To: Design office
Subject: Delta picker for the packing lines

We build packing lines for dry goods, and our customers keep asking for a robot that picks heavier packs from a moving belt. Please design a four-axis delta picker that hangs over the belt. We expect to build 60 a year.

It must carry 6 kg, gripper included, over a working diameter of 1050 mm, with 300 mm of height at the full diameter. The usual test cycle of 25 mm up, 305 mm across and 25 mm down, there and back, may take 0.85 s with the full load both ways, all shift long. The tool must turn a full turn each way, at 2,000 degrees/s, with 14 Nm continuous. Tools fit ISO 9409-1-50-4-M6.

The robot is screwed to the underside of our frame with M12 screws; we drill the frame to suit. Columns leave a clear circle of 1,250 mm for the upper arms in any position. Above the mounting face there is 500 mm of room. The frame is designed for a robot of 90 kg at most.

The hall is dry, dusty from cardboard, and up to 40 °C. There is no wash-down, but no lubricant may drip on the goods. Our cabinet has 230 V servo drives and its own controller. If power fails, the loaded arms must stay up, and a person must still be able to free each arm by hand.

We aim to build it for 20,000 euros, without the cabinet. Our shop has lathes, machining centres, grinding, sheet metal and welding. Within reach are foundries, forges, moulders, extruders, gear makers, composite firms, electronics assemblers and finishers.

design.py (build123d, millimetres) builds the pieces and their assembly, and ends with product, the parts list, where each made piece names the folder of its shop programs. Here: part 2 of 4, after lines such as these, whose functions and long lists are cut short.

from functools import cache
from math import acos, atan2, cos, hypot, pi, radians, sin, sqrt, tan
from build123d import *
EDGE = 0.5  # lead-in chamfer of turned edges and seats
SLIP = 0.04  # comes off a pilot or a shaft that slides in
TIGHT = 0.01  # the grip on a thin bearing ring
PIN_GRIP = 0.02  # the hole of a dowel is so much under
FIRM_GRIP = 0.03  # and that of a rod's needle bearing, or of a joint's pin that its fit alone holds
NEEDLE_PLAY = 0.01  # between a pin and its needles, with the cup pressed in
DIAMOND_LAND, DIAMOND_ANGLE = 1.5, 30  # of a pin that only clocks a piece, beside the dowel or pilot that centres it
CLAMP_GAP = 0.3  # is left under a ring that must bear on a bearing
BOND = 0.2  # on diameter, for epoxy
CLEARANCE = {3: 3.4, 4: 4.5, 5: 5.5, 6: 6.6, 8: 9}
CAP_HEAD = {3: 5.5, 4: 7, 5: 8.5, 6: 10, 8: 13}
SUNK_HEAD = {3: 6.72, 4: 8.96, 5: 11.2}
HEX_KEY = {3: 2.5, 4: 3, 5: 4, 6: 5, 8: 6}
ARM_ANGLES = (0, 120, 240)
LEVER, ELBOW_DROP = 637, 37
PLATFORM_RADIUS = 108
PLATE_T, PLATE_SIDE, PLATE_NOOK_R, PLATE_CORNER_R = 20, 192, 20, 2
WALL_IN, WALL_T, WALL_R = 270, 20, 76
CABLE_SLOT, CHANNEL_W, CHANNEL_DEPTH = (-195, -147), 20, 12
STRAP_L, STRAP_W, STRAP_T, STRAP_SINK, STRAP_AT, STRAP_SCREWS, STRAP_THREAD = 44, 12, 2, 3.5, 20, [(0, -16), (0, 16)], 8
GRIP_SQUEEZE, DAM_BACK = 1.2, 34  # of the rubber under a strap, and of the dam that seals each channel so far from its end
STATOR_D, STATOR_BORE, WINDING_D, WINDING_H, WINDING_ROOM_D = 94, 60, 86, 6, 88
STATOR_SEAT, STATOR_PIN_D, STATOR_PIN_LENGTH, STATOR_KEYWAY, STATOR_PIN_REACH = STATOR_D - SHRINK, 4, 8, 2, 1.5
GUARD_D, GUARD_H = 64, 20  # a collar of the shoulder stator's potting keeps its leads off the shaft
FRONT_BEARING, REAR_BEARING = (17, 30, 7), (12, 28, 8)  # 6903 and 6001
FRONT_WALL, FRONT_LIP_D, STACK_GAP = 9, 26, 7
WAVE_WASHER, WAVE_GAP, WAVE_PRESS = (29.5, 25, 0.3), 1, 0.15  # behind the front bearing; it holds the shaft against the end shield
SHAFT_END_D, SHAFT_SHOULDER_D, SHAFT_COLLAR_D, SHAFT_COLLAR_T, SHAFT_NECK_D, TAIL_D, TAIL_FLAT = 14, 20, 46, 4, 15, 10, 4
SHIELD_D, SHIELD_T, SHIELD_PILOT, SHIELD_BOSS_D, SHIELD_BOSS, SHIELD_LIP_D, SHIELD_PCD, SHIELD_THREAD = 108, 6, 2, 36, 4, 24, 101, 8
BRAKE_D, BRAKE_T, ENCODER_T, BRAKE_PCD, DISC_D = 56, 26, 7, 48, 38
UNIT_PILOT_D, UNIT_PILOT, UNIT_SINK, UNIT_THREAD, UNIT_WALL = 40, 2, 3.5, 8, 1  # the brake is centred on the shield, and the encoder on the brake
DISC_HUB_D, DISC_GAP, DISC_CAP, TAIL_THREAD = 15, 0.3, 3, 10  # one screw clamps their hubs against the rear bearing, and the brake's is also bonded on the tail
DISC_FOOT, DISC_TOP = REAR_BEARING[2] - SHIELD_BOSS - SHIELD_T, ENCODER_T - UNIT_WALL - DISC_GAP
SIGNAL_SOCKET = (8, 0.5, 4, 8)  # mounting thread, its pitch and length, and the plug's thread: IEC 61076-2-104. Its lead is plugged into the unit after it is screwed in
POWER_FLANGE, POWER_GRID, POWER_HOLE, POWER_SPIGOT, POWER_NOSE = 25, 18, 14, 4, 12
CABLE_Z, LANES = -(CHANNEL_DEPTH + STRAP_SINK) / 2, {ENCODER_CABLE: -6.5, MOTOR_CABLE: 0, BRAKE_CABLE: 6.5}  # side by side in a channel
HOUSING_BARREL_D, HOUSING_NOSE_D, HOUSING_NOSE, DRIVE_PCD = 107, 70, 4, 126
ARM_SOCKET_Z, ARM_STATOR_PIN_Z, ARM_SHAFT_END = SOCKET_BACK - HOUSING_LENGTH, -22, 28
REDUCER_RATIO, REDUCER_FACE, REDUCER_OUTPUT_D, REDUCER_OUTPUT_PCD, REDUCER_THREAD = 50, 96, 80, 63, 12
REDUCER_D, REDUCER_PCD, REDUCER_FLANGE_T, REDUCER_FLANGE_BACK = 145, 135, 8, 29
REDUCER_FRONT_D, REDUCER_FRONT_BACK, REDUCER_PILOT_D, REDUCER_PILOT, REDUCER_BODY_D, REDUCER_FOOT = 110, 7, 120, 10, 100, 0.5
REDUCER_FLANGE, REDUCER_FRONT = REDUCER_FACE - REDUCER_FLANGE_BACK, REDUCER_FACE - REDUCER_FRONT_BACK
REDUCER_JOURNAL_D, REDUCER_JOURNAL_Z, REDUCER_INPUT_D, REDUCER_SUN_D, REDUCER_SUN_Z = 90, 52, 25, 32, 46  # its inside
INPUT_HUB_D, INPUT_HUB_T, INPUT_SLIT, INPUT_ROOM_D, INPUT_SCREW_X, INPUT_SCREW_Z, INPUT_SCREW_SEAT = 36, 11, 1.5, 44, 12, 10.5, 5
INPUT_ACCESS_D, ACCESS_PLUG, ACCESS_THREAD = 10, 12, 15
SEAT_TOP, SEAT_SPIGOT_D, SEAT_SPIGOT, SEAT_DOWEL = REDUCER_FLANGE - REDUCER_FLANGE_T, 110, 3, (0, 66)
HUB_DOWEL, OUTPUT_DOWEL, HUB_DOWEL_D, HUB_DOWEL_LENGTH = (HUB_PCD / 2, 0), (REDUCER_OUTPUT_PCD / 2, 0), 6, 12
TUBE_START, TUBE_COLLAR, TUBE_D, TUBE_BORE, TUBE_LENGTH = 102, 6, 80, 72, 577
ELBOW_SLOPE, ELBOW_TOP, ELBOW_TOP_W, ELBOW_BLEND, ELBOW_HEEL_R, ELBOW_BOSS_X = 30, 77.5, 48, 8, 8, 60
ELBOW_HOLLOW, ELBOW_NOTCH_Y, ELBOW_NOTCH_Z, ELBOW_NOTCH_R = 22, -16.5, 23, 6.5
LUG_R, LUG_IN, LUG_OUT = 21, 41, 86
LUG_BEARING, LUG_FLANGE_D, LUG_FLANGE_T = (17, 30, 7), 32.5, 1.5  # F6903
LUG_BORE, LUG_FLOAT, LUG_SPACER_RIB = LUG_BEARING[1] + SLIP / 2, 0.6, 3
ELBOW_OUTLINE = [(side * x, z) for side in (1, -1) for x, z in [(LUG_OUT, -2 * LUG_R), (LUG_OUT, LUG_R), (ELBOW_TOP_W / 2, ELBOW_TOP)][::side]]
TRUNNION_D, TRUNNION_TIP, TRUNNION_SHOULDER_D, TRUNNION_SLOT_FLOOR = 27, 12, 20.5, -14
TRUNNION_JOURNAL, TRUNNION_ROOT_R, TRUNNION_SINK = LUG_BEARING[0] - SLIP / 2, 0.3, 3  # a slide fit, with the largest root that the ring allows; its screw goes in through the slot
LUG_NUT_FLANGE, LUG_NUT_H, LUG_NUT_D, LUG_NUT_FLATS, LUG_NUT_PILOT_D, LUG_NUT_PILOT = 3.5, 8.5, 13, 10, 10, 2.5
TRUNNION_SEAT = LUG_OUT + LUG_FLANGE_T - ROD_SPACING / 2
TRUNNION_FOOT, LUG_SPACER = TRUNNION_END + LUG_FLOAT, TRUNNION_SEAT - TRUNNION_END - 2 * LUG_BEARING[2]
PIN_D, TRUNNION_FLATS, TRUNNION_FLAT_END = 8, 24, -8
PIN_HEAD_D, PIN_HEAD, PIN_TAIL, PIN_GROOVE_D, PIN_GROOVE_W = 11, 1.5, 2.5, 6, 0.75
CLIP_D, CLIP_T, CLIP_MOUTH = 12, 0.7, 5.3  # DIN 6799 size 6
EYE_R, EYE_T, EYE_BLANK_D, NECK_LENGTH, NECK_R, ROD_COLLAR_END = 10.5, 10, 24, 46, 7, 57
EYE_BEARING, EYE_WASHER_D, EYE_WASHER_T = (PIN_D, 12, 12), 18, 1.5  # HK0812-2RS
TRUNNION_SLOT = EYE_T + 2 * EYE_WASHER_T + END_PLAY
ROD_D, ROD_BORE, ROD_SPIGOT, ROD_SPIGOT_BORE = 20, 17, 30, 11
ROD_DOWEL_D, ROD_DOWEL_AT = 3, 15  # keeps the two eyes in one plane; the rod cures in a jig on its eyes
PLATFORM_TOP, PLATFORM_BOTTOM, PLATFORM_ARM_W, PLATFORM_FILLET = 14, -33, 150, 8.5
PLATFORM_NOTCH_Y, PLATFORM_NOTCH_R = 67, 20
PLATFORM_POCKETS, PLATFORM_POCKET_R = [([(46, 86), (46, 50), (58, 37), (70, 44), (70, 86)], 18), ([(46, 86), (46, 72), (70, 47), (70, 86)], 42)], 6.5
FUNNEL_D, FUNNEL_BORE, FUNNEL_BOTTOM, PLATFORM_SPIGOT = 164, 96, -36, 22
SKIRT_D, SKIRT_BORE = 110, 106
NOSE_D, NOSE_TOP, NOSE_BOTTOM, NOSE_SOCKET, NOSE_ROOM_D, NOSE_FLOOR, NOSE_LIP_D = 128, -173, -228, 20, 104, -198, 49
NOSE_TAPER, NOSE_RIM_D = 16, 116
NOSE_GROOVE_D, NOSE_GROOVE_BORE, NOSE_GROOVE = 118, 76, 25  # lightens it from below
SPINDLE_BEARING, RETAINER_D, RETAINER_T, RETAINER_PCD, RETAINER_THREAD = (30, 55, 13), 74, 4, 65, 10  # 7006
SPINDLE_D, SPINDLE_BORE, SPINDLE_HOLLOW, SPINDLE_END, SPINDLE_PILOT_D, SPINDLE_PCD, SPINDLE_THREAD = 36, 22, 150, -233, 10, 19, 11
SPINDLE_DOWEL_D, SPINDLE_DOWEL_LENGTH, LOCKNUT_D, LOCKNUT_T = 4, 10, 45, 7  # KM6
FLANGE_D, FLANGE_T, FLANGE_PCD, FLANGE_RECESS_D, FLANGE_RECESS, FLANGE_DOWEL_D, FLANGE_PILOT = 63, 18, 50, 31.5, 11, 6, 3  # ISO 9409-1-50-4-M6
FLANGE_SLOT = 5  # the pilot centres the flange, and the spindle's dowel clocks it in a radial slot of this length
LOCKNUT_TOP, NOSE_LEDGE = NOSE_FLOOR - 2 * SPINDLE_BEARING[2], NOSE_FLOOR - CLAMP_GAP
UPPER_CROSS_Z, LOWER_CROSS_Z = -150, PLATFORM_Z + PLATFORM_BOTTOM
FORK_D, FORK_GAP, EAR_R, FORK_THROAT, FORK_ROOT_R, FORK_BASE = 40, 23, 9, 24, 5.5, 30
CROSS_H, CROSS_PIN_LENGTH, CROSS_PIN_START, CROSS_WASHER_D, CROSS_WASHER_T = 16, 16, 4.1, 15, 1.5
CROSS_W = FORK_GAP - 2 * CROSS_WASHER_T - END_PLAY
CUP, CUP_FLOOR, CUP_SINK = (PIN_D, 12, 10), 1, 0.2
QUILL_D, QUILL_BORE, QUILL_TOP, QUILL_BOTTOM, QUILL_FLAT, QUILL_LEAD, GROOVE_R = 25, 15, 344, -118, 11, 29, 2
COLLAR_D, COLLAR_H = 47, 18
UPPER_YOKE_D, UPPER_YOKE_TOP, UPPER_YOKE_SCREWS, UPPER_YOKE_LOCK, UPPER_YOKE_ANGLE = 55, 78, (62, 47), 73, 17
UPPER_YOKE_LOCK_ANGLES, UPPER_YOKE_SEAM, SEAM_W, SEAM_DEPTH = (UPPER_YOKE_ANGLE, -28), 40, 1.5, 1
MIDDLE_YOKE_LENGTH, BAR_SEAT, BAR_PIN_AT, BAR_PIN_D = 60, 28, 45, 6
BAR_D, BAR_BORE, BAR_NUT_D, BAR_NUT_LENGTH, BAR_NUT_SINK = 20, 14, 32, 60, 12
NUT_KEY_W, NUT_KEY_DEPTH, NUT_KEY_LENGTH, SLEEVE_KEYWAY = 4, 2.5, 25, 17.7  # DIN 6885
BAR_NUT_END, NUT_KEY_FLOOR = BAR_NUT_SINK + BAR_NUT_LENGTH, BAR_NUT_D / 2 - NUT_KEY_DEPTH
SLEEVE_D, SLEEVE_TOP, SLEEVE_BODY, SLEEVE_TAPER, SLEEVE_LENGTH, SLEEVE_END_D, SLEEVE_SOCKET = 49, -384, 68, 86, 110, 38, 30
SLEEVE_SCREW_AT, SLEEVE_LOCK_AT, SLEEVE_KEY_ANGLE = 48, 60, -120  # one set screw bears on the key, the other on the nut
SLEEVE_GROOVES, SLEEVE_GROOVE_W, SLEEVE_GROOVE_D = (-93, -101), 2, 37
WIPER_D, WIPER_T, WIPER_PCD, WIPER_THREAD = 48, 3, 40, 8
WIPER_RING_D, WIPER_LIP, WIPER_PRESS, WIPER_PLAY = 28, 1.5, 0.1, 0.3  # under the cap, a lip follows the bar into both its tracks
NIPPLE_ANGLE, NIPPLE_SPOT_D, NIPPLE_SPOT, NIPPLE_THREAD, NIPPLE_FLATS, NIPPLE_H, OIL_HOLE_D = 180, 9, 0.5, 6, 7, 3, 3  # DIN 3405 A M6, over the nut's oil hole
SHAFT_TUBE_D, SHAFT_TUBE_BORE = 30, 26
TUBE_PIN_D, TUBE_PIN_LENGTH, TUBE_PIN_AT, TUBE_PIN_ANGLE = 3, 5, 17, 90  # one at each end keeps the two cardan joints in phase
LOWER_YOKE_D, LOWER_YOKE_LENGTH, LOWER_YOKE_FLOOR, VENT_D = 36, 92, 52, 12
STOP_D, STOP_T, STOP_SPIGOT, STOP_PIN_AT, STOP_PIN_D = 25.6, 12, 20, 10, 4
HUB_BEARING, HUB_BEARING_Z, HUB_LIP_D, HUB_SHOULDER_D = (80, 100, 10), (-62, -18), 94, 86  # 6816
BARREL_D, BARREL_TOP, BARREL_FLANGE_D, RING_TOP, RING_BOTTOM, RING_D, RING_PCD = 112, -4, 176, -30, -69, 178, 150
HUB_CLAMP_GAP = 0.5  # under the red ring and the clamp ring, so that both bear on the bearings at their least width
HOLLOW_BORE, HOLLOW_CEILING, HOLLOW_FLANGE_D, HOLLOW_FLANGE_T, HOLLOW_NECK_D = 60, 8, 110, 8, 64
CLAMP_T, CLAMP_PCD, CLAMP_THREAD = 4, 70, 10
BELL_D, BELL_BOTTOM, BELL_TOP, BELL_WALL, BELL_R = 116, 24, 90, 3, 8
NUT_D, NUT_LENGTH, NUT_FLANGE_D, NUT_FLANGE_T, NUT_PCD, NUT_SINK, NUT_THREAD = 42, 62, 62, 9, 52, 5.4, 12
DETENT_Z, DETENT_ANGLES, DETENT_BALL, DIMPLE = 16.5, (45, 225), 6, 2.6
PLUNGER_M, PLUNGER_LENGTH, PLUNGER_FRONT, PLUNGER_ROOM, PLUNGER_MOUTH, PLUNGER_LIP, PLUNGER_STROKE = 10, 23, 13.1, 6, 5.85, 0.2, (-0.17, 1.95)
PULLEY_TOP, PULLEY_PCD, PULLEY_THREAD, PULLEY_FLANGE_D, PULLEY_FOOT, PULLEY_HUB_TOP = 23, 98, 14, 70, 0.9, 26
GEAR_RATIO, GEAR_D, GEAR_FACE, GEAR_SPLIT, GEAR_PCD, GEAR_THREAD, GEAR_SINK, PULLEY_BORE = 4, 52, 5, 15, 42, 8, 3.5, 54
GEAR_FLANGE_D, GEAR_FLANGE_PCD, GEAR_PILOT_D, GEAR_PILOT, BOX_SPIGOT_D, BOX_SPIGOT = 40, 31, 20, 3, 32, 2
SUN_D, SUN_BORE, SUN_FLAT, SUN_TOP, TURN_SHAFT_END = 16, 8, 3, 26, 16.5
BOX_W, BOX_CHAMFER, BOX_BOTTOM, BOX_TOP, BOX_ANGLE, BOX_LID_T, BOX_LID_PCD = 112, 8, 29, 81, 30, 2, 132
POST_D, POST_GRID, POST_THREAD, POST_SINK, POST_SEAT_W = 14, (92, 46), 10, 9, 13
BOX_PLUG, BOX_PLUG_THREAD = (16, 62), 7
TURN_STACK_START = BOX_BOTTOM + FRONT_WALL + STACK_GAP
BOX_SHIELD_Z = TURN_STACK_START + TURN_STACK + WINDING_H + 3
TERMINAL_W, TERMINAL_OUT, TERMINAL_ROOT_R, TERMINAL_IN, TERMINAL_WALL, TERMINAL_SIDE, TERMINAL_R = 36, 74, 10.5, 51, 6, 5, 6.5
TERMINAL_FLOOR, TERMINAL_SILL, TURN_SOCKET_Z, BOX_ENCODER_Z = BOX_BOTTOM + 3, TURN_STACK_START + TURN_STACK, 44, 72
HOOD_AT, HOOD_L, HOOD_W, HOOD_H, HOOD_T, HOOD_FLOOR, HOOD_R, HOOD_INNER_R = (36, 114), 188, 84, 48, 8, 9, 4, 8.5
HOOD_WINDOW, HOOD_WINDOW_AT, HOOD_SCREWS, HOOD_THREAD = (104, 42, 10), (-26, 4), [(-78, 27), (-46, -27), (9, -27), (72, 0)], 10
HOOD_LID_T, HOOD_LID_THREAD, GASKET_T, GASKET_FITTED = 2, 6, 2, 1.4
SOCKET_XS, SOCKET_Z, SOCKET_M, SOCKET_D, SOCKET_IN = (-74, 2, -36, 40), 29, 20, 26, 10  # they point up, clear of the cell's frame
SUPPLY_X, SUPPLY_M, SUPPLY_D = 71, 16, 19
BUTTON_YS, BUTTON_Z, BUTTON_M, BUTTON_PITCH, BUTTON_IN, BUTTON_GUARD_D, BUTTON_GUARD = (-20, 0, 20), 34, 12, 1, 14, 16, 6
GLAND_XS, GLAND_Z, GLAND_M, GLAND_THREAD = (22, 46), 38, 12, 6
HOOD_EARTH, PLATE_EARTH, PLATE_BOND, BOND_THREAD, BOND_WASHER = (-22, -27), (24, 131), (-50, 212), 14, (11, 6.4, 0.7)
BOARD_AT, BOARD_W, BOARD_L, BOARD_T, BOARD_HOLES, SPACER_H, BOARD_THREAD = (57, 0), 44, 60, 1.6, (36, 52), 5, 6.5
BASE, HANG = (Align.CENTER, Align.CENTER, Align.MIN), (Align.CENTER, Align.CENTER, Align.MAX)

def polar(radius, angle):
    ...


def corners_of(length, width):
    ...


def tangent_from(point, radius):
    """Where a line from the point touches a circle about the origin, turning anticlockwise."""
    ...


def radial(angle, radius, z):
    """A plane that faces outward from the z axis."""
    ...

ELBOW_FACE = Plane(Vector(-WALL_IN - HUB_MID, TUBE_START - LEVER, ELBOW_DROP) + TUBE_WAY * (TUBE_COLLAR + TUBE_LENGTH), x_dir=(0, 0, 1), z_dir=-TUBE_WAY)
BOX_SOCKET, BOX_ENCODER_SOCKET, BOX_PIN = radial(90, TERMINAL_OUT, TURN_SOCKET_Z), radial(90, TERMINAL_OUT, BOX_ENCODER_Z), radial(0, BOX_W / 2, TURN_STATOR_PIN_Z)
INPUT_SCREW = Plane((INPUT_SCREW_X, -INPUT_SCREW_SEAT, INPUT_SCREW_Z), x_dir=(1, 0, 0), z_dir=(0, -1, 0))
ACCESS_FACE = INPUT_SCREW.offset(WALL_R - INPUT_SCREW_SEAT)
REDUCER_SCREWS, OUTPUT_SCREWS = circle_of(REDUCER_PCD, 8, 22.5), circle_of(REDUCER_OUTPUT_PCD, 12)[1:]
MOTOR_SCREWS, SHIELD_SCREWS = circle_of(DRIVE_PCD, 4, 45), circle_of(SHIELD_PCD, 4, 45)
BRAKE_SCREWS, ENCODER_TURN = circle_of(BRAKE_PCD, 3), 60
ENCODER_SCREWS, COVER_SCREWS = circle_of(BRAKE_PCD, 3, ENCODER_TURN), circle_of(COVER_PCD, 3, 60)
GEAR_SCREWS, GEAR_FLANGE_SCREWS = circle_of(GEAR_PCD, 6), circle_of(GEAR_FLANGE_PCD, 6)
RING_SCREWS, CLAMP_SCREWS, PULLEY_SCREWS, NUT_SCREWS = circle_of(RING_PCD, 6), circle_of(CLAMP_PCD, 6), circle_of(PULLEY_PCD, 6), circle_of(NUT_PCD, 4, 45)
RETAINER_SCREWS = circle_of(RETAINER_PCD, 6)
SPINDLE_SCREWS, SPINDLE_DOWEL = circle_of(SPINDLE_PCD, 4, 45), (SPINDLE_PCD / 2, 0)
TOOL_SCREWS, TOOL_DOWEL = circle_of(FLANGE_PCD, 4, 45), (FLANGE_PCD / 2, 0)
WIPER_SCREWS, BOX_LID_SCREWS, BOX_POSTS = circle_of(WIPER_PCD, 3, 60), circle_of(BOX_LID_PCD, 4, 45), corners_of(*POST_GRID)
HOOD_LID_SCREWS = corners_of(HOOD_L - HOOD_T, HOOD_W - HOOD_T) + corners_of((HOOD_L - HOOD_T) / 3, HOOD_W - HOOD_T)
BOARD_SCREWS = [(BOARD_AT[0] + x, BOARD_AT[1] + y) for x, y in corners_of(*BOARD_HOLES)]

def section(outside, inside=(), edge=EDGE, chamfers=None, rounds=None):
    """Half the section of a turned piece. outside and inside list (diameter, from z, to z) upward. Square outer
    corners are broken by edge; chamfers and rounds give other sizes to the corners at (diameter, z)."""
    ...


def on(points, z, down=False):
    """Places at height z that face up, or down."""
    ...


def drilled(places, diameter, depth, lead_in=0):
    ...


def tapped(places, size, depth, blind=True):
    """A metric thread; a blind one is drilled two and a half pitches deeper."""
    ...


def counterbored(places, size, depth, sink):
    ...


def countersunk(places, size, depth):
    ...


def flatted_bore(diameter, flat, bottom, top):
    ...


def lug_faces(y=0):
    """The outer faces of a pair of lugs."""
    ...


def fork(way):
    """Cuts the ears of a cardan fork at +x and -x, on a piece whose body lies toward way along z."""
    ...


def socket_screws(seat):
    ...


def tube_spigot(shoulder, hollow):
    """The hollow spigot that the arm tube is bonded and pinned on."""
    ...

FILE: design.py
@cache
def make_elbow():
    brow = polar(LUG_R, ELBOW_SLOPE)
    crest = (brow[0] - 2 * TUBE_D * sin(radians(ELBOW_SLOPE)), brow[1] + 2 * TUBE_D * cos(radians(ELBOW_SLOPE)))
    with BuildPart() as elbow:
        with Locations((0, -LUG_R, ELBOW_DROP)):
            Box(3 * LUG_OUT, 2 * TUBE_D, 2 * TUBE_D, align=(Align.CENTER, Align.MIN, Align.CENTER))
        with Locations(ELBOW_FACE):
            Cylinder(TUBE_D / 2, TUBE_D, align=HANG)
        fillet(elbow.edges().filter_by(GeomType.ELLIPSE), ELBOW_BLEND)
        with BuildSketch(Plane.XZ):
            Polygon(*ELBOW_OUTLINE, align=None)
        extrude(amount=3 * TUBE_D, both=True, mode=Mode.INTERSECT)
        with BuildSketch(Plane.YZ):
            Polygon((-2 * TUBE_D, -LUG_R), (0, -LUG_R), brow, crest, (-2 * TUBE_D, crest[1]), align=None)
            Circle(LUG_R)
        extrude(amount=2 * LUG_OUT, both=True, mode=Mode.INTERSECT)
        fillet(elbow.edges().filter_by(Axis.X).sort_by_distance((0, -LUG_R, -LUG_R))[0], ELBOW_HEEL_R)
        with BuildSketch(Plane.YZ.offset(ELBOW_BOSS_X), Plane.YZ.offset(-LUG_OUT)):
            Rectangle(2 * LUG_R, 2 * LUG_R, align=(Align.MAX, Align.MAX))
            Circle(LUG_R, mode=Mode.SUBTRACT)
        extrude(amount=LUG_OUT - ELBOW_BOSS_X, mode=Mode.SUBTRACT)
        with BuildSketch(Plane.XZ.offset(-ELBOW_NOTCH_Y)):
            with Locations((0, ELBOW_NOTCH_Z - 2 * LUG_R)):
                RectangleRounded(2 * LUG_IN, 4 * LUG_R, ELBOW_NOTCH_R)
        extrude(amount=-2 * LUG_R, mode=Mode.SUBTRACT)
        drilled(lug_faces(), LUG_BORE, LUG_OUT - LUG_IN, EDGE)
        tube_spigot(ELBOW_FACE, ELBOW_HOLLOW)
    return elbow.part


# ---- Rods
def trunnion_section():
    return section([(TRUNNION_JOURNAL, TRUNNION_FOOT, TRUNNION_SEAT), (TRUNNION_SHOULDER_D, TRUNNION_SEAT, TRUNNION_SEAT + 1), (TRUNNION_D, TRUNNION_SEAT + 1, TRUNNION_TIP)],
                   chamfers={(TRUNNION_D, TRUNNION_TIP): 3}, rounds={(TRUNNION_JOURNAL, TRUNNION_SEAT): TRUNNION_ROOT_R})


@cache
def make_trunnion():
    with BuildPart() as trunnion:
        revolve(trunnion_section(), Axis.Z)
        with Locations((0, 0, TRUNNION_SLOT_FLOOR)):
            Box(2 * TRUNNION_D, TRUNNION_SLOT, 2 * TRUNNION_D, align=BASE, mode=Mode.SUBTRACT)
        with Locations(*[(0, side * (TRUNNION_FLATS + TRUNNION_D) / 2, TRUNNION_FLAT_END) for side in (1, -1)]):
            Box(TRUNNION_D, TRUNNION_D, TRUNNION_D, align=BASE, mode=Mode.SUBTRACT)
        drilled([radial(90, TRUNNION_D / 2, 0)], PIN_D - PIN_GRIP, TRUNNION_D)
        counterbored([Pos(0, 0, TRUNNION_SLOT_FLOOR)], 6, TRUNNION_SLOT_FLOOR - TRUNNION_FOOT, TRUNNION_SINK)
        drilled(on([(0, 0)], TRUNNION_FOOT, down=True), LUG_NUT_PILOT_D, LUG_NUT_PILOT)
    return trunnion.part


def lug_nut_section():
    return section([(LUG_NUT_PILOT_D - 0.1, -LUG_NUT_PILOT, 0), (TRUNNION_SHOULDER_D, 0, LUG_NUT_FLANGE), (LUG_NUT_D, LUG_NUT_FLANGE, LUG_NUT_H)], edge=0.3)


@cache
def make_lug_nut():
    with BuildPart() as nut:
        revolve(lug_nut_section(), Axis.Z)
        with Locations(*[(0, side * (LUG_NUT_FLATS + LUG_NUT_D) / 2, LUG_NUT_FLANGE) for side in (1, -1)]):
            Box(LUG_NUT_D, LUG_NUT_D, LUG_NUT_H, align=BASE, mode=Mode.SUBTRACT)
        tapped([Pos(0, 0, LUG_NUT_H)], 6, LUG_NUT_H + LUG_NUT_PILOT, blind=False)
    return nut.part


def lug_spacer_section():
    """Its rib keeps it in line while the trunnion is out."""
    rib = (LUG_SPACER - LUG_SPACER_RIB) / 2
    return section([(TRUNNION_SHOULDER_D, 0, rib), (LUG_BEARING[1] - 0.6, rib, LUG_SPACER - rib), (TRUNNION_SHOULDER_D, LUG_SPACER - rib, LUG_SPACER)], [(LUG_BEARING[0] + 0.2, 0, LUG_SPACER)], edge=0.3)


@cache
def make_lug_spacer():
    with BuildPart() as spacer:
        revolve(lug_spacer_section(), Axis.Z)
    return spacer.part


def rod_end_section():
    return section([(EYE_BLANK_D, -EYE_R - EDGE, EYE_R), (ROD_D, 2 * EYE_R, ROD_COLLAR_END), (ROD_BORE - BOND, ROD_COLLAR_END, ROD_COLLAR_END + ROD_SPIGOT)])


@cache
def make_rod_end():
    """The neck is cut away on the side toward the lug, which lets the rod swing 40 degrees."""
    with BuildPart() as end:
        revolve(rod_end_section(), Axis.Z)
        with BuildSketch(Plane.XZ) as side:
            waist = polar(EYE_R, 135)
            top = ROD_COLLAR_END + ROD_SPIGOT
            Polygon((EYE_R, 0), (EYE_R, top), (-EYE_R, top), (-EYE_R, NECK_LENGTH), (0, NECK_LENGTH - EYE_R), (0, 2 * waist[1]), waist, align=None)
            fillet([v for v in side.vertices() if abs(v.X) < 1e-6], NECK_R)
            Circle(EYE_R)
        extrude(amount=ROD_D, both=True, mode=Mode.INTERSECT)
        with Locations(*[(0, way * (EYE_T + ROD_D) / 2, NECK_LENGTH) for way in (1, -1)]):
            Box(2 * ROD_D, ROD_D, 2 * NECK_LENGTH, align=HANG, mode=Mode.SUBTRACT)
        drilled([radial(90, EYE_T / 2, 0)], EYE_BEARING[1] - FIRM_GRIP, EYE_T)
        drilled([Pos(0, 0, top)], ROD_SPIGOT_BORE, ROD_SPIGOT)
        drilled([radial(90, ROD_D / 2, ROD_COLLAR_END + ROD_DOWEL_AT)], ROD_DOWEL_D - PIN_GRIP, ROD_D)
    return end.part


# ---- Platform
def platform_pockets(corners):
    """One step of the two pockets of an arm."""
    with BuildSketch() as pockets:
        Polygon(*corners, align=None)
        fillet(pockets.vertices(), PLATFORM_POCKET_R)
        mirror(about=Plane.YZ)
    return pockets.sketch


@cache
def make_platform():
    with BuildPart() as arm:
        with BuildSketch(Plane.YZ) as side:
            chin = tangent_from((-LUG_R, PLATFORM_BOTTOM), LUG_R)
            Polygon((0, PLATFORM_BOTTOM), (PLATFORM_RADIUS - LUG_R, PLATFORM_BOTTOM), (PLATFORM_RADIUS + chin[0], chin[1]), (PLATFORM_RADIUS, PLATFORM_TOP), (0, PLATFORM_TOP), align=None)
            with Locations((PLATFORM_RADIUS, 0)):
                Circle(LUG_R)
            fillet(side.vertices().sort_by_distance((PLATFORM_RADIUS - LUG_R, PLATFORM_TOP))[0], PLATFORM_FILLET)
        extrude(amount=PLATFORM_ARM_W / 2, both=True)
        with Locations(*lug_faces(PLATFORM_RADIUS)):
            Cylinder(LUG_R, LUG_OUT - PLATFORM_ARM_W / 2, align=HANG)
        with BuildSketch():
            with Locations((0, PLATFORM_NOTCH_Y + PLATFORM_RADIUS / 2)):
                RectangleRounded(2 * LUG_IN, PLATFORM_RADIUS, PLATFORM_NOTCH_R)
        extrude(amount=2 * LUG_R, both=True, mode=Mode.SUBTRACT)
        drilled(lug_faces(PLATFORM_RADIUS), LUG_BORE, LUG_OUT - LUG_IN, EDGE)
    with BuildPart() as platform:
        with PolarLocations(0, 3):
            add(arm.part)
        crease = PLATFORM_ARM_W / 2 / sin(radians(60))
        fillet([e for e in platform.edges().filter_by(Axis.Z) if abs(hypot(e.center().X, e.center().Y) - crease) < 0.01], PLATFORM_FILLET)  # the creases between the arms take the cutter's radius
        foot = PLATFORM_BOTTOM - PLATFORM_SPIGOT
        revolve(section([(SKIRT_BORE - BOND, foot, PLATFORM_BOTTOM + 2)]), Axis.Z)
        revolve(section([(FUNNEL_BORE, foot, FUNNEL_BOTTOM), (FUNNEL_D, PLATFORM_TOP)], edge=0), Axis.Z, mode=Mode.SUBTRACT)
        for corners, depth in PLATFORM_POCKETS:
            for angle in ARM_ANGLES:
                extrude(Pos(0, 0, PLATFORM_BOTTOM) * Rot(0, 0, angle) * platform_pockets(corners), depth, dir=(0, 0, 1), mode=Mode.SUBTRACT)
    return platform.part


def nose_section():
    socket = NOSE_TOP - NOSE_SOCKET
    return section([(NOSE_D, NOSE_BOTTOM, NOSE_TOP - NOSE_TAPER), (NOSE_RIM_D, NOSE_TOP)],
                   [(NOSE_LIP_D, NOSE_BOTTOM, LOCKNUT_TOP), (SPINDLE_BEARING[1], LOCKNUT_TOP, NOSE_LEDGE), (NOSE_ROOM_D, NOSE_LEDGE, socket), (SKIRT_D + BOND, socket, NOSE_TOP)],
                   chamfers={(NOSE_D, NOSE_BOTTOM): 3})


@cache
def make_nose():
    with BuildPart() as nose:
        revolve(nose_section(), Axis.Z)
        tapped(on(RETAINER_SCREWS, NOSE_LEDGE), 4, RETAINER_THREAD)
        groove = NOSE_BOTTOM, NOSE_BOTTOM + NOSE_GROOVE
        revolve(section([(NOSE_GROOVE_D, *groove)], [(NOSE_GROOVE_BORE, *groove)], edge=0), Axis.Z, mode=Mode.SUBTRACT)
    return nose.part


def retainer_section():
    return section([(RETAINER_D, 0, RETAINER_T)], [(NOSE_LIP_D, 0, RETAINER_T)])


@cache
def make_bearing_retainer():
    with BuildPart() as ring:
        revolve(retainer_section(), Axis.Z)
        drilled(on(RETAINER_SCREWS, RETAINER_T), CLEARANCE[4], RETAINER_T)
    return ring.part


SPINDLE_SEAT, SPINDLE_FOOT = NOSE_FLOOR - PLATFORM_BOTTOM, SPINDLE_END - PLATFORM_BOTTOM


def spindle_section():
    return section([(SPINDLE_BEARING[0], SPINDLE_FOOT, SPINDLE_SEAT), (SPINDLE_D, SPINDLE_SEAT, -FORK_BASE - 4), (FORK_D, -FORK_BASE, EAR_R + 1)], chamfers={(SPINDLE_BEARING[0], SPINDLE_FOOT): 1})


@cache
def make_tool_spindle():
    with BuildPart() as spindle:
        revolve(spindle_section(), Axis.Z)
        drilled([Pos(0, 0, EAR_R + 1)], SPINDLE_BORE, SPINDLE_HOLLOW)
        fork(-1)
        drilled(on([(0, 0)], SPINDLE_FOOT, down=True), SPINDLE_PILOT_D, FLANGE_PILOT + 3)
        tapped(on(SPINDLE_SCREWS, SPINDLE_FOOT, down=True), 5, SPINDLE_THREAD)
        drilled(on([SPINDLE_DOWEL], SPINDLE_FOOT, down=True), SPINDLE_DOWEL_D - PIN_GRIP, SPINDLE_DOWEL_LENGTH / 2 + 1)
    return spindle.part


def tool_flange_section():
    return section([(FLANGE_D, -FLANGE_T, 0), (SPINDLE_PILOT_D - SLIP, 0, FLANGE_PILOT)], [(FLANGE_RECESS_D, -FLANGE_T, FLANGE_RECESS - FLANGE_T), (0, FLANGE_RECESS - FLANGE_T, FLANGE_PILOT)])


def flange_slot():
    with BuildSketch() as sketch:
        with Locations(SPINDLE_DOWEL):
            SlotOverall(FLANGE_SLOT, SPINDLE_DOWEL_D)
    return sketch.sketch


@cache
def make_tool_flange():
    with BuildPart() as flange:
        revolve(tool_flange_section(), Axis.Z)
        drilled(on(SPINDLE_SCREWS, 0), CLEARANCE[5], FLANGE_T)
        extrude(flange_slot(), -FLANGE_T, mode=Mode.SUBTRACT)
        tapped(on(TOOL_SCREWS, 0), 6, FLANGE_T, blind=False)
        drilled(on([TOOL_DOWEL], 0), FLANGE_DOWEL_D, FLANGE_T)
    return flange.part


# ---- Central shaft. Each yoke stands on its cross's centre, with its body toward +z.
UPPER_YOKE_FLOOR = QUILL_BOTTOM - UPPER_CROSS_Z
LOWER_YOKE_PIN = radial(TUBE_PIN_ANGLE - 90, LOWER_YOKE_D / 2, LOWER_YOKE_FLOOR + TUBE_PIN_AT)
SLEEVE_PIN = radial(TUBE_PIN_ANGLE - SLEEVE_KEY_ANGLE, SLEEVE_END_D / 2, SLEEVE_SOCKET - SLEEVE_LENGTH - TUBE_PIN_AT)
SLEEVE_NIPPLE = radial(NIPPLE_ANGLE, SLEEVE_D / 2 - NIPPLE_SPOT, -BAR_NUT_SINK - BAR_NUT_LENGTH / 2)


def upper_yoke_section():
    return section([(FORK_D, -EAR_R - 1, FORK_BASE - 3), (UPPER_YOKE_D, FORK_BASE + 4, UPPER_YOKE_TOP)], [(0, -EAR_R - 1, UPPER_YOKE_FLOOR), (QUILL_D + SLIP / 2, UPPER_YOKE_FLOOR, UPPER_YOKE_TOP)])


@cache
def make_upper_yoke():
    with BuildPart() as yoke:
        revolve(upper_yoke_section(), Axis.Z)
        fork(1)
        tapped([radial(UPPER_YOKE_ANGLE - 90, UPPER_YOKE_D / 2, z) for z in UPPER_YOKE_SCREWS], 8, UPPER_YOKE_D / 2, blind=False)
        tapped([radial(angle - 90, UPPER_YOKE_D / 2, UPPER_YOKE_LOCK) for angle in UPPER_YOKE_LOCK_ANGLES], 4, UPPER_YOKE_D / 2, blind=False)
        seam = UPPER_YOKE_SEAM - SEAM_W / 2, UPPER_YOKE_SEAM + SEAM_W / 2
        revolve(section([(UPPER_YOKE_D + 1, *seam)], [(UPPER_YOKE_D - 2 * SEAM_DEPTH, *seam)], edge=0), Axis.Z, mode=Mode.SUBTRACT)
    return yoke.part


def middle_yoke_section():
    return section([(FORK_D, -EAR_R - 1, MIDDLE_YOKE_LENGTH)], [(0, -EAR_R - 1, BAR_SEAT), (BAR_D + SLIP / 2, BAR_SEAT, MIDDLE_YOKE_LENGTH)], chamfers={(FORK_D, MIDDLE_YOKE_LENGTH): 4})


@cache
def make_middle_yoke():
    with BuildPart() as yoke:
        revolve(middle_yoke_section(), Axis.Z)
        fork(1)
        drilled([radial(0, FORK_D / 2, BAR_PIN_AT)], BAR_PIN_D - FIRM_GRIP, FORK_D)
    return yoke.part


def lower_yoke_section():
    return section([(FORK_D, -EAR_R - 1, FORK_BASE), (LOWER_YOKE_D, FORK_BASE + 10, LOWER_YOKE_LENGTH)], [(0, -EAR_R - 1, LOWER_YOKE_FLOOR), (SHAFT_TUBE_D + BOND, LOWER_YOKE_FLOOR, LOWER_YOKE_LENGTH)])


@cache
def make_lower_yoke():
    with BuildPart() as yoke:
        revolve(lower_yoke_section(), Axis.Z)
        fork(1)
        drilled([Pos(0, 0, LOWER_YOKE_FLOOR)], VENT_D, LOWER_YOKE_FLOOR)  # lets the telescope breathe
        drilled([LOWER_YOKE_PIN], TUBE_PIN_D - PIN_GRIP, TUBE_PIN_LENGTH)
    return yoke.part


@cache
def make_cross_block():
    with BuildPart() as block:
        Box(CROSS_W, CROSS_W, CROSS_H)
        drilled([radial(angle, CROSS_W / 2, 0) for angle in (0, 90)], PIN_D - FIRM_GRIP, CROSS_W)
    return block.part


def sleeve_section():
    socket = SLEEVE_SOCKET - SLEEVE_LENGTH
    return section([(SLEEVE_END_D, -SLEEVE_LENGTH, -SLEEVE_TAPER), (SLEEVE_D, -SLEEVE_BODY, 0)],
                   [(SHAFT_TUBE_D + BOND, -SLEEVE_LENGTH, socket), (SHAFT_TUBE_BORE + 0.5, socket, -BAR_NUT_END), (BAR_NUT_D + SLIP / 2, -BAR_NUT_END, 0)])

@cache
def make_sleeve():
    """Its keyway lies toward +x, and runs out in the lower set screw's hole."""
    with BuildPart() as sleeve:
        revolve(sleeve_section(), Axis.Z)
        for z in SLEEVE_GROOVES:
            groove = z - SLEEVE_GROOVE_W / 2, z + SLEEVE_GROOVE_W / 2
            revolve(section([(SLEEVE_D, *groove)], [(SLEEVE_GROOVE_D, *groove)], edge=0), Axis.Z, mode=Mode.SUBTRACT)
        Box(SLEEVE_KEYWAY, NUT_KEY_W + SLIP / 2, SLEEVE_LOCK_AT, align=(Align.MIN, Align.CENTER, Align.MAX), mode=Mode.SUBTRACT)
        tapped(on(WIPER_SCREWS, 0), 3, WIPER_THREAD)
        tapped([radial(0, SLEEVE_D / 2, -SLEEVE_SCREW_AT)], 6, SLEEVE_D / 2, blind=False)
        tapped([radial(0, SLEEVE_D / 2, -SLEEVE_LOCK_AT)], 4, SLEEVE_D / 2, blind=False)
        drilled([SLEEVE_NIPPLE.offset(NIPPLE_SPOT)], NIPPLE_SPOT_D, NIPPLE_SPOT)
        tapped([SLEEVE_NIPPLE], 6, SLEEVE_D / 2, blind=False)
        drilled([SLEEVE_PIN], TUBE_PIN_D - PIN_GRIP, TUBE_PIN_LENGTH)
    return sleeve.part


def wiper_section():
    return section([(BAR_NUT_D - 0.2, -BAR_NUT_SINK, 0), (WIPER_D, 0, WIPER_T)], [(WIPER_RING_D, -BAR_NUT_SINK, 0), (BAR_D + 1, 0, WIPER_T)], edge=0.3)


@cache
def make_wiper_cap():
    with BuildPart() as cap:
        revolve(wiper_section(), Axis.Z)
        countersunk(on(WIPER_SCREWS, WIPER_T), 3, WIPER_T)
    return cap.part


def bar_stop_section():
    return section([(STOP_D, -STOP_T, 0), (BAR_BORE - 0.1, 0, STOP_SPIGOT)])


@cache
def make_bar_stop():
    with BuildPart() as stop:
        revolve(bar_stop_section(), Axis.Z)
        drilled([radial(90, BAR_BORE / 2, STOP_PIN_AT)], STOP_PIN_D, BAR_BORE)
    return stop.part


def collar_section():
    return section([(COLLAR_D, 0, COLLAR_H)], [(QUILL_D + SLIP, 0, COLLAR_H)], chamfers={(COLLAR_D, 0): 1, (COLLAR_D, COLLAR_H): 1})


@cache
def make_collar():
    with BuildPart() as collar:
        revolve(collar_section(), Axis.Z)
        tapped([radial(-90, COLLAR_D / 2, COLLAR_H / 2)], 8, COLLAR_D / 2, blind=False)
    return collar.part


# ---- Hub of axis 4
HUB_FOOT, HUB_SEAT = HUB_BEARING_Z[0], HUB_BEARING_Z[1] + HUB_BEARING[2]
HUB_SPACER = HUB_BEARING_Z[1] - HUB_FOOT - HUB_BEARING[2]
HOLLOW_TOP, HUB_END, NUT_SEAT = BELL_TOP - BELL_WALL, HUB_FOOT + HUB_CLAMP_GAP, BELL_TOP - NUT_LENGTH - CLAMP_GAP
PLUNGER_HOLES = [radial(angle, HUB_SHOULDER_D / 2, DETENT_Z) for angle in DETENT_ANGLES]


def bearing_housing_section():
    return section([(BARREL_D - 0.1, HUB_END, RING_TOP), (BARREL_FLANGE_D, RING_TOP, -PLATE_T), (BARREL_D - 0.1, -PLATE_T, BARREL_TOP)],
                   [(HUB_BEARING[1], HUB_END, HUB_SEAT), (HUB_LIP_D, HUB_SEAT, BARREL_TOP)])


@cache
def make_bearing_housing():
    with BuildPart() as housing:
        revolve(bearing_housing_section(), Axis.Z)
        drilled(on(RING_SCREWS, -PLATE_T), CLEARANCE[6], -PLATE_T - RING_TOP)
    return housing.part


def red_ring_section():
    top = RING_TOP - HUB_CLAMP_GAP
    return section([(RING_D, RING_BOTTOM, top)], [(HUB_LIP_D, RING_BOTTOM, HUB_FOOT), (BARREL_D + 0.2, HUB_FOOT, top)], chamfers={(RING_D, RING_BOTTOM): 1.5, (RING_D, top): 1})


@cache
def make_red_ring():
    with BuildPart() as ring:
        revolve(red_ring_section(), Axis.Z)
        counterbored(on(RING_SCREWS, RING_BOTTOM, down=True), 6, RING_TOP - RING_BOTTOM, HUB_FOOT - RING_BOTTOM)
    return ring.part


def outer_spacer_section():
    return section([(HUB_BEARING[1] - 0.2, 0, HUB_SPACER)], [(HUB_LIP_D, 0, HUB_SPACER)], edge=0.3)


@cache
def make_outer_spacer():
    with BuildPart() as spacer:
        revolve(outer_spacer_section(), Axis.Z)
    return spacer.part


def inner_spacer_section():
    return section([(HUB_SHOULDER_D, 0, HUB_SPACER)], [(HUB_BEARING[0] + 0.2, 0, HUB_SPACER)], edge=0.3)


@cache
def make_inner_spacer():
    with BuildPart() as spacer:
        revolve(inner_spacer_section(), Axis.Z)
    return spacer.part


def hollow_hub_section():
    flange_top = PULLEY_TOP + HOLLOW_FLANGE_T
    return section([(HUB_BEARING[0] + TIGHT, HUB_END, HUB_SEAT), (HUB_SHOULDER_D - SLIP, HUB_SEAT, PULLEY_TOP), (HOLLOW_FLANGE_D - BOND, PULLEY_TOP, flange_top), (HOLLOW_NECK_D, flange_top, HOLLOW_TOP)],
                   [(HOLLOW_BORE, HUB_END, HOLLOW_CEILING), (QUILL_D + 1, HOLLOW_CEILING, NUT_SEAT), (NUT_D + SLIP / 2, NUT_SEAT, HOLLOW_TOP)])


@cache
def make_hollow_hub():
    with BuildPart() as hub:
        revolve(hollow_hub_section(), Axis.Z)
        tapped(on(CLAMP_SCREWS, HUB_END, down=True), 4, CLAMP_THREAD)
        tapped(PLUNGER_HOLES, PLUNGER_M, HUB_SHOULDER_D / 2, blind=False)
        tapped(on(NUT_SCREWS, HOLLOW_TOP), 5, NUT_THREAD)
        drilled(on(PULLEY_SCREWS, PULLEY_TOP + HOLLOW_FLANGE_T), CLEARANCE[5], HOLLOW_FLANGE_T)
    return hub.part


def clamp_ring_section():
    return section([(HUB_SHOULDER_D, 0, CLAMP_T)], [(HOLLOW_BORE - 1, 0, CLAMP_T)], edge=0.3)


@cache
def make_clamp_ring():
    with BuildPart() as ring:
        revolve(clamp_ring_section(), Axis.Z)
        countersunk(on(CLAMP_SCREWS, CLAMP_T), 4, CLAMP_T)
    return ring.part


def bell_section():
    bore = BELL_D - 2 * BELL_WALL
    return section([(BELL_D, BELL_BOTTOM, BELL_TOP)], [(bore, BELL_BOTTOM, HOLLOW_TOP), (NUT_D + 0.4, HOLLOW_TOP, BELL_TOP)], edge=0.3, rounds={(BELL_D, BELL_TOP): BELL_R, (bore, HOLLOW_TOP): BELL_R - BELL_WALL})


@cache
def make_bell():
    with BuildPart() as bell:
        revolve(bell_section(), Axis.Z)
        drilled(on(NUT_SCREWS, BELL_TOP), CLEARANCE[5], BELL_WALL)
    return bell.part


# ---- Drive of axis 4
def box_outline(z):
    with BuildSketch(Plane.XY.offset(z)) as outline:
        Rectangle(BOX_W, BOX_W)
        chamfer(outline.vertices(), BOX_CHAMFER)
        Rectangle(TERMINAL_W, TERMINAL_OUT, align=(Align.CENTER, Align.MIN))
        fillet([v for v in outline.vertices() if abs(v.X) < TERMINAL_W and v.Y < TERMINAL_OUT - 1], TERMINAL_ROOT_R)
    return outline.sketch


def terminal_room(inner):
    """The inside of the terminal box, as far in as this."""
    outer = TERMINAL_OUT - TERMINAL_WALL
    with BuildSketch() as room:
        with Locations((0, (inner + outer) / 2)):
            RectangleRounded(TERMINAL_W - 2 * TERMINAL_SIDE, outer - inner, TERMINAL_R)
    return room.sketch


BOX_PLUG_FACE = Plane((BOX_PLUG[0], -BOX_W / 2, BOX_PLUG[1]), x_dir=(1, 0, 0), z_dir=(0, -1, 0))
BOX_BORES = [(FRONT_LIP_D, BOX_BOTTOM - BOX_SPIGOT), (FRONT_BEARING[1], BOX_BOTTOM + FRONT_WALL - FRONT_BEARING[2] - WAVE_GAP), (WINDING_ROOM_D, BOX_BOTTOM + FRONT_WALL), (STATOR_SEAT, TURN_STACK_START), (SHIELD_D + 1, BOX_SHIELD_Z)]
TERMINAL_STEPS = [(STATOR_BORE / 2, TERMINAL_SILL), (TERMINAL_IN, TERMINAL_FLOOR)]


@cache
def make_drive_box():
    with BuildPart() as box:
        extrude(box_outline(BOX_BOTTOM), BOX_TOP - BOX_BOTTOM)
        revolve(section([(BOX_SPIGOT_D - SLIP, BOX_BOTTOM - BOX_SPIGOT, BOX_BOTTOM + 1)]), Axis.Z)
        for diameter, floor in BOX_BORES:
            drilled([Pos(0, 0, BOX_TOP)], diameter, BOX_TOP - floor)
        for (diameter, floor), (_, mouth) in (BOX_BORES[1:3], BOX_BORES[3:5]):
            drilled([Pos(0, 0, mouth)], diameter, mouth - floor, EDGE)
        tapped(on(SHIELD_SCREWS, BOX_SHIELD_Z), 3, SHIELD_THREAD)
        tapped(on(BOX_LID_SCREWS, BOX_TOP), 3, SHIELD_THREAD)
        tapped(on(BOX_POSTS, BOX_BOTTOM, down=True), 6, POST_THREAD)
        tapped([BOX_PLUG_FACE], 6, BOX_PLUG_THREAD)
        counterbored(on(GEAR_SCREWS, BOX_BOTTOM + FRONT_WALL), 3, FRONT_WALL, GEAR_SINK)
        for inner, floor in TERMINAL_STEPS:
            extrude(Pos(0, 0, floor) * terminal_room(inner), BOX_TOP - floor, mode=Mode.SUBTRACT)
        drilled([BOX_SOCKET], POWER_HOLE, 2 * TERMINAL_WALL)
        tapped(socket_screws(BOX_SOCKET), 3, 2 * TERMINAL_WALL, blind=False)
        drilled([BOX_ENCODER_SOCKET], SIGNAL_SOCKET[0], 2 * TERMINAL_WALL)
        drilled([BOX_PIN], STATOR_PIN_D - PIN_GRIP, BOX_W / 4)
    return box.part


@cache
def make_drive_lid():
    with BuildPart() as lid:
        extrude(box_outline(0), BOX_LID_T)
        drilled(on(BOX_LID_SCREWS, BOX_LID_T), CLEARANCE[3], BOX_LID_T)
    return lid.part


def post_section():
    return section([(POST_D, 0, BOX_BOTTOM)])


@cache
def make_post():
    with BuildPart() as post:
        revolve(post_section(), Axis.Z)
        drilled([Pos(0, 0, BOX_BOTTOM)], CLEARANCE[6], BOX_BOTTOM)
    return post.part


# ---- Connector hood and brake board
SOCKET_FACES = [Plane((x, HOOD_W / 2, SOCKET_Z), x_dir=(-1, 0, 0), z_dir=(0, 1, 0)) for x in (*SOCKET_XS, SUPPLY_X)]
GLAND_FACES = [Plane((x, -HOOD_W / 2, GLAND_Z), x_dir=(1, 0, 0), z_dir=(0, -1, 0)) for x in GLAND_XS]
BUTTON_FACES = [Plane((HOOD_L / 2, y, BUTTON_Z), x_dir=(0, 1, 0), z_dir=(1, 0, 0)) for y in BUTTON_YS]
HOOD_WALL_THREAD = HOOD_T + HOOD_INNER_R / 2


def hood_outline():
    with BuildSketch() as outline:
        RectangleRounded(HOOD_L, HOOD_W, HOOD_R)
    return outline.sketch


def hood_room():
    with BuildSketch() as room:
        RectangleRounded(HOOD_L - 2 * HOOD_T, HOOD_W - 2 * HOOD_T, HOOD_INNER_R)
    return room.sketch


def hood_window():
    with BuildSketch() as window:
        with Locations(HOOD_WINDOW_AT):
            RectangleRounded(*HOOD_WINDOW)
    return window.sketch


@cache
def make_hood():
    with BuildPart() as hood:
        extrude(hood_outline(), HOOD_H)
        extrude(Pos(0, 0, HOOD_FLOOR) * hood_room(), HOOD_H, mode=Mode.SUBTRACT)
        extrude(hood_window(), HOOD_FLOOR, mode=Mode.SUBTRACT)
        drilled(on(HOOD_SCREWS, HOOD_FLOOR), CLEARANCE[4], HOOD_FLOOR)
        tapped(on(BOARD_SCREWS, HOOD_FLOOR), 3, BOARD_THREAD)
        tapped(on([HOOD_EARTH], HOOD_FLOOR), 4, HOOD_FLOOR, blind=False)
        tapped(on(HOOD_LID_SCREWS, HOOD_H), 3, HOOD_LID_THREAD)
        for faces, size in ((SOCKET_FACES[:4], SOCKET_M), (SOCKET_FACES[4:], SUPPLY_M), (GLAND_FACES, GLAND_M), (BUTTON_FACES, BUTTON_M)):
            tapped(faces, size, HOOD_WALL_THREAD, blind=False)
    return hood.part


@cache
def make_hood_gasket():
    with BuildPart() as gasket:
        extrude(hood_outline(), GASKET_T)
        extrude(hood_room(), GASKET_T, mode=Mode.SUBTRACT)
        drilled(on(HOOD_LID_SCREWS, GASKET_T), CLEARANCE[3], GASKET_T)
    return gasket.part


@cache
def make_hood_lid():
    with BuildPart() as lid:
        extrude(hood_outline(), HOOD_LID_T)
        drilled(on(HOOD_LID_SCREWS, HOOD_LID_T), CLEARANCE[3], HOOD_LID_T)
    return lid.part


@cache
def make_brake_board():
    with BuildPart() as board:
        with BuildSketch():
            Rectangle(BOARD_W, BOARD_L)
            with Locations(*corners_of(*BOARD_HOLES)):
                Circle(1.6, mode=Mode.SUBTRACT)
        extrude(amount=BOARD_T)
    return board.part


# ---- Bought pieces
@cache
def make_round(outside, inside=(), edge=0.3):
    with BuildPart() as piece:
        revolve(section(outside, inside, edge), Axis.Z)
    return piece.part


def make_tube(outside, bore, length, edge=0.3):
    return make_round(((outside, 0, length),), ((bore, 0, length),), edge)


@cache
def make_pinned_tube(outside, bore, length, pin_d, pin_at, angles):
    """A carbon tube with the holes for a pin at each end."""
    with BuildPart() as tube:
        add(make_tube(outside, bore, length))
        drilled([radial(angle, outside / 2, z) for angle in angles for z in (pin_at, length - pin_at)], pin_d, outside / 2)
    return tube.part


def hex_socket(z, across, depth):
    with BuildSketch(Plane.XY.offset(z)) as socket:
        RegularPolygon(across / 2, 6, major_radius=False)
    extrude(socket.sketch, -depth, mode=Mode.SUBTRACT)


@cache
def make_cap_screw(size, length):
    with BuildPart() as screw:
        Cylinder(CAP_HEAD[size] / 2, size, align=BASE)
        Cylinder(size / 2, length, align=HANG)
        hex_socket(size, HEX_KEY[size], 0.55 * size)
    return screw.part


@cache
def make_button_screw(size, length):
    with BuildPart() as screw:
        Cone(0.95 * size, 0.45 * size, 0.55 * size, align=BASE)
        Cylinder(size / 2, length, align=HANG)
        hex_socket(0.55 * size, 0.6 * size, 0.35 * size)
    return screw.part


@cache
def make_sunk_screw(size, length):
    with BuildPart() as screw:
        Cone(size / 2, SUNK_HEAD[size] / 2, (SUNK_HEAD[size] - size) / 2, align=HANG)
        Cylinder(size / 2, length, align=HANG)
        hex_socket(0, 0.6 * size, 0.4 * size)
    return screw.part


@cache
def make_set_screw(size, length):
    with BuildPart() as screw:
        revolve(section([(size, -length, 0)], edge=0, chamfers={(size, -length): 0.6}), Axis.Z)
        hex_socket(0, size / 2, 0.45 * size)
    return screw.part


def make_pin(diameter, length):
    return make_round(((diameter, 0, length),), edge=diameter / 10)


@cache
def make_diamond_pin(diameter, head, shank_d, shank):
    """Its head stands on z = 0. It is relieved along x, and bears on two lands across that line."""
    head_d, land, lead_in = diameter - SLIP / 2, DIAMOND_LAND / 2, diameter / 10
    waist = land + diameter / 2 * tan(radians(DIAMOND_ANGLE))
    with BuildPart() as pin:
        revolve(section([(shank_d, -shank, 0), (head_d, 0, head)], edge=0, chamfers={(shank_d, -shank): lead_in, (head_d, head): lead_in}), Axis.Z)
        with BuildSketch():
            Circle(diameter)
            Polygon(*[(side * x, side * y) for side in (1, -1) for x, y in ((land, -diameter / 2), (waist, 0), (land, diameter / 2))], align=None, mode=Mode.SUBTRACT)
        extrude(amount=head, mode=Mode.SUBTRACT)
    return pin.part


def race(bore, outside, width, play=0):
    d, edge = bore + 0.32 * (outside - bore) + 2 * play, width / 3 - play
    return (d, 0, edge), (d + 0.3 * (outside - bore), edge, width - edge), (d, width - edge, width)


def make_inner_ring(bore, outside, width):
    return make_round(race(bore, outside, width), ((bore, 0, width),))


def make_outer_ring(bore, outside, width):
    return make_round(((outside, 0, width),), race(bore, outside, width, SLIP))


def make_flanged_ring(bore, outside, width):
    return make_round(((LUG_FLANGE_D, 0, LUG_FLANGE_T), (outside, LUG_FLANGE_T, width)), race(bore, outside, width, SLIP))


def make_rod_pin():
    half = TRUNNION_FLATS / 2
    groove = -half - PIN_GROOVE_W
    return make_round(((PIN_D, -half - PIN_TAIL, groove), (PIN_GROOVE_D, groove, -half), (PIN_D, -half, half), (PIN_HEAD_D, half, half + PIN_HEAD)))


@cache
def make_circlip():
    with BuildPart() as clip:
        with BuildSketch():
            Circle(CLIP_D / 2)
            Circle(PIN_GROOVE_D / 2, mode=Mode.SUBTRACT)
            Rectangle(CLIP_D, CLIP_MOUTH, align=(Align.MIN, Align.CENTER), mode=Mode.SUBTRACT)
        extrude(amount=CLIP_T)
    return clip.part


def make_needle_cup():
    return make_round(((CUP[1], 0, CUP[2]),), ((CUP[0] + NEEDLE_PLAY, 0, CUP[2] - CUP_FLOOR), (0, CUP[2] - CUP_FLOOR, CUP[2])))


@cache
def make_stator(stack, guard=0):
    top = stack + WINDING_H
    with BuildPart() as stator:
        revolve(section([(WINDING_D, -WINDING_H, 0), (STATOR_D, 0, stack), (WINDING_D, stack, top)] + [(GUARD_D, top, top + guard)] * bool(guard), [(STATOR_BORE, -WINDING_H, top + guard)], 0.3), Axis.Z)
        with Locations((STATOR_D / 2, 0)):
            Box(2 * STATOR_KEYWAY, STATOR_PIN_D + SLIP, stack, align=BASE, mode=Mode.SUBTRACT)
    return stator.part


@cache
def make_key(width, length):
    with BuildPart() as key:
        with BuildSketch():
            SlotOverall(length, width, rotation=90)
        extrude(amount=width)
    return key.part


def unit_case(height, pilot=()):
    """The fixed part of a brake or of an encoder: a cup over its disc, with three screws of its own."""
    top = pilot[0][2] if pilot else height
    revolve(section([(BRAKE_D, 0, height), *pilot], [(UNIT_PILOT_D, 0, height - UNIT_WALL), (DISC_HUB_D + 1, height - UNIT_WALL, top)], edge=0.3), Axis.Z)
    counterbored(on(BRAKE_SCREWS, height), 3, height, UNIT_SINK)


@cache
def make_brake_magnet():
    with BuildPart() as magnet:
        unit_case(BRAKE_T, [(UNIT_PILOT_D - SLIP, BRAKE_T, BRAKE_T + UNIT_PILOT)])
        drilled(on(ENCODER_SCREWS, BRAKE_T), 3, UNIT_THREAD)
    return magnet.part


@cache
def make_encoder_case():
    with BuildPart() as case:
        unit_case(ENCODER_T)
    return case.part


def unit_disc(top, bore_top):
    revolve(section([(DISC_HUB_D, DISC_FOOT, UNIT_PILOT + DISC_GAP), (DISC_D, UNIT_PILOT + DISC_GAP, top)], edge=0.3), Axis.Z)
    flatted_bore(TAIL_D, TAIL_FLAT + SLIP / 2, DISC_FOOT, bore_top)


@cache
def make_brake_disc():
    with BuildPart() as disc:
        unit_disc(BRAKE_T + DISC_FOOT, BRAKE_T)
    return disc.part


@cache
def make_encoder_disc():
    with BuildPart() as disc:
        unit_disc(DISC_TOP, DISC_TOP - DISC_CAP)
        countersunk([Pos(0, 0, DISC_TOP)], 4, DISC_CAP)
    return disc.part


def reducer_race(play=0):
    rib = REDUCER_JOURNAL_Z + 6 + play
    return [(REDUCER_JOURNAL_D + 6 + 2 * play, REDUCER_JOURNAL_Z - play, rib), (REDUCER_JOURNAL_D + play, rib, REDUCER_FRONT)]


@cache
def make_reducer_case():
    pilot, recess, room = SEAT_TOP - REDUCER_PILOT, HOUSING_NOSE + EDGE, INPUT_SCREW_Z + INPUT_HUB_T / 2 + EDGE
    with BuildPart() as case:
        revolve(section([(REDUCER_BODY_D, REDUCER_FOOT, pilot), (REDUCER_PILOT_D - SLIP, pilot, SEAT_TOP), (REDUCER_D, SEAT_TOP, REDUCER_FLANGE), (REDUCER_FRONT_D, REDUCER_FLANGE, REDUCER_FRONT)],
                        [(HOUSING_NOSE_D, REDUCER_FOOT, recess), (INPUT_ROOM_D, recess, room), (REDUCER_INPUT_D + 0.1, room, REDUCER_SUN_Z - 0.1), (REDUCER_SUN_D + 0.1, REDUCER_SUN_Z - 0.1, REDUCER_JOURNAL_Z - 0.1),
                         *reducer_race(0.1)]), Axis.Z)
        drilled(on(REDUCER_SCREWS, REDUCER_FLANGE), CLEARANCE[5], REDUCER_FLANGE_T)
        drilled([ACCESS_FACE], INPUT_ACCESS_D, WALL_R)
    return case.part


@cache
def make_reducer_output():
    with BuildPart() as output:
        revolve(section([*reducer_race(), (REDUCER_OUTPUT_D - SLIP, REDUCER_FRONT, REDUCER_FACE)]), Axis.Z)
        drilled(on(OUTPUT_SCREWS, REDUCER_FACE), 6, REDUCER_THREAD)
        drilled(on([OUTPUT_DOWEL], REDUCER_FACE), HUB_DOWEL_D, HUB_DOWEL_LENGTH / 2)
    return output.part


@cache
def make_reducer_input():
    foot, top = INPUT_SCREW_Z - INPUT_HUB_T / 2, INPUT_SCREW_Z + INPUT_HUB_T / 2
    with BuildPart() as sun:
        revolve(section([(INPUT_HUB_D, foot, top), (REDUCER_INPUT_D, top, REDUCER_SUN_Z), (REDUCER_SUN_D, REDUCER_SUN_Z, REDUCER_JOURNAL_Z - 0.1)],
                        [(SHAFT_END_D, foot, ARM_SHAFT_END + 1), (0, ARM_SHAFT_END + 1, REDUCER_JOURNAL_Z - 0.1)]), Axis.Z)
        Box(INPUT_HUB_D, INPUT_SLIT, ARM_SHAFT_END, align=(Align.MIN, Align.CENTER, Align.MIN), mode=Mode.SUBTRACT)
        counterbored([INPUT_SCREW.offset(INPUT_HUB_D / 2)], 5, INPUT_HUB_D / 2 + INPUT_SCREW_SEAT, INPUT_HUB_D / 2)
        tapped([INPUT_SCREW], 5, INPUT_HUB_D, blind=False)
    return sun.part


def gear_race(play=0):
    d, rib = GEAR_FLANGE_D + 2 * play, (GEAR_FACE + 4 - play, GEAR_SPLIT - 3 + play)
    return [(d, GEAR_FACE + bool(play), rib[0]), (d + 4, *rib), (d, rib[1], GEAR_SPLIT + play)]


@cache
def make_gear_case():
    recess = BOX_BOTTOM - BOX_SPIGOT - CLAMP_GAP
    with BuildPart() as case:
        revolve(section([(GEAR_D, GEAR_FACE + 1, BOX_BOTTOM)], [*gear_race(SLIP), (SUN_D + 0.1, GEAR_SPLIT + SLIP, recess), (BOX_SPIGOT_D, recess, BOX_BOTTOM)]), Axis.Z)
        drilled(on(GEAR_SCREWS, BOX_BOTTOM), 3, GEAR_THREAD)
    return case.part


@cache
def make_gear_output():
    with BuildPart() as output:
        revolve(section([(GEAR_PILOT_D - SLIP, GEAR_FACE - GEAR_PILOT, GEAR_FACE), *gear_race()]), Axis.Z)
        drilled(on(GEAR_FLANGE_SCREWS, GEAR_FACE, down=True), 4, GEAR_THREAD)
    return output.part


@cache
def make_gear_sun():
    with BuildPart() as sun:
        revolve(section([(SUN_D, GEAR_SPLIT + 0.1, SUN_TOP)]), Axis.Z)
        flatted_bore(SUN_BORE, SUN_FLAT + SLIP / 2, TURN_SHAFT_END - EDGE, SUN_TOP)
    return sun.part


@cache
def make_cord_grip(height):
    """Split rubber that stands on a channel's floor, and is squeezed to this height."""
    with BuildPart() as grip:
        with Locations((0, 0, height / 2)):
            Box(STRAP_W, CHANNEL_W, height + GRIP_SQUEEZE)
        for diameter, aside in LANES.items():
            drilled([Plane((STRAP_W / 2, aside, CHANNEL_DEPTH + CABLE_Z), z_dir=(1, 0, 0))], diameter, STRAP_W)
    return grip.part
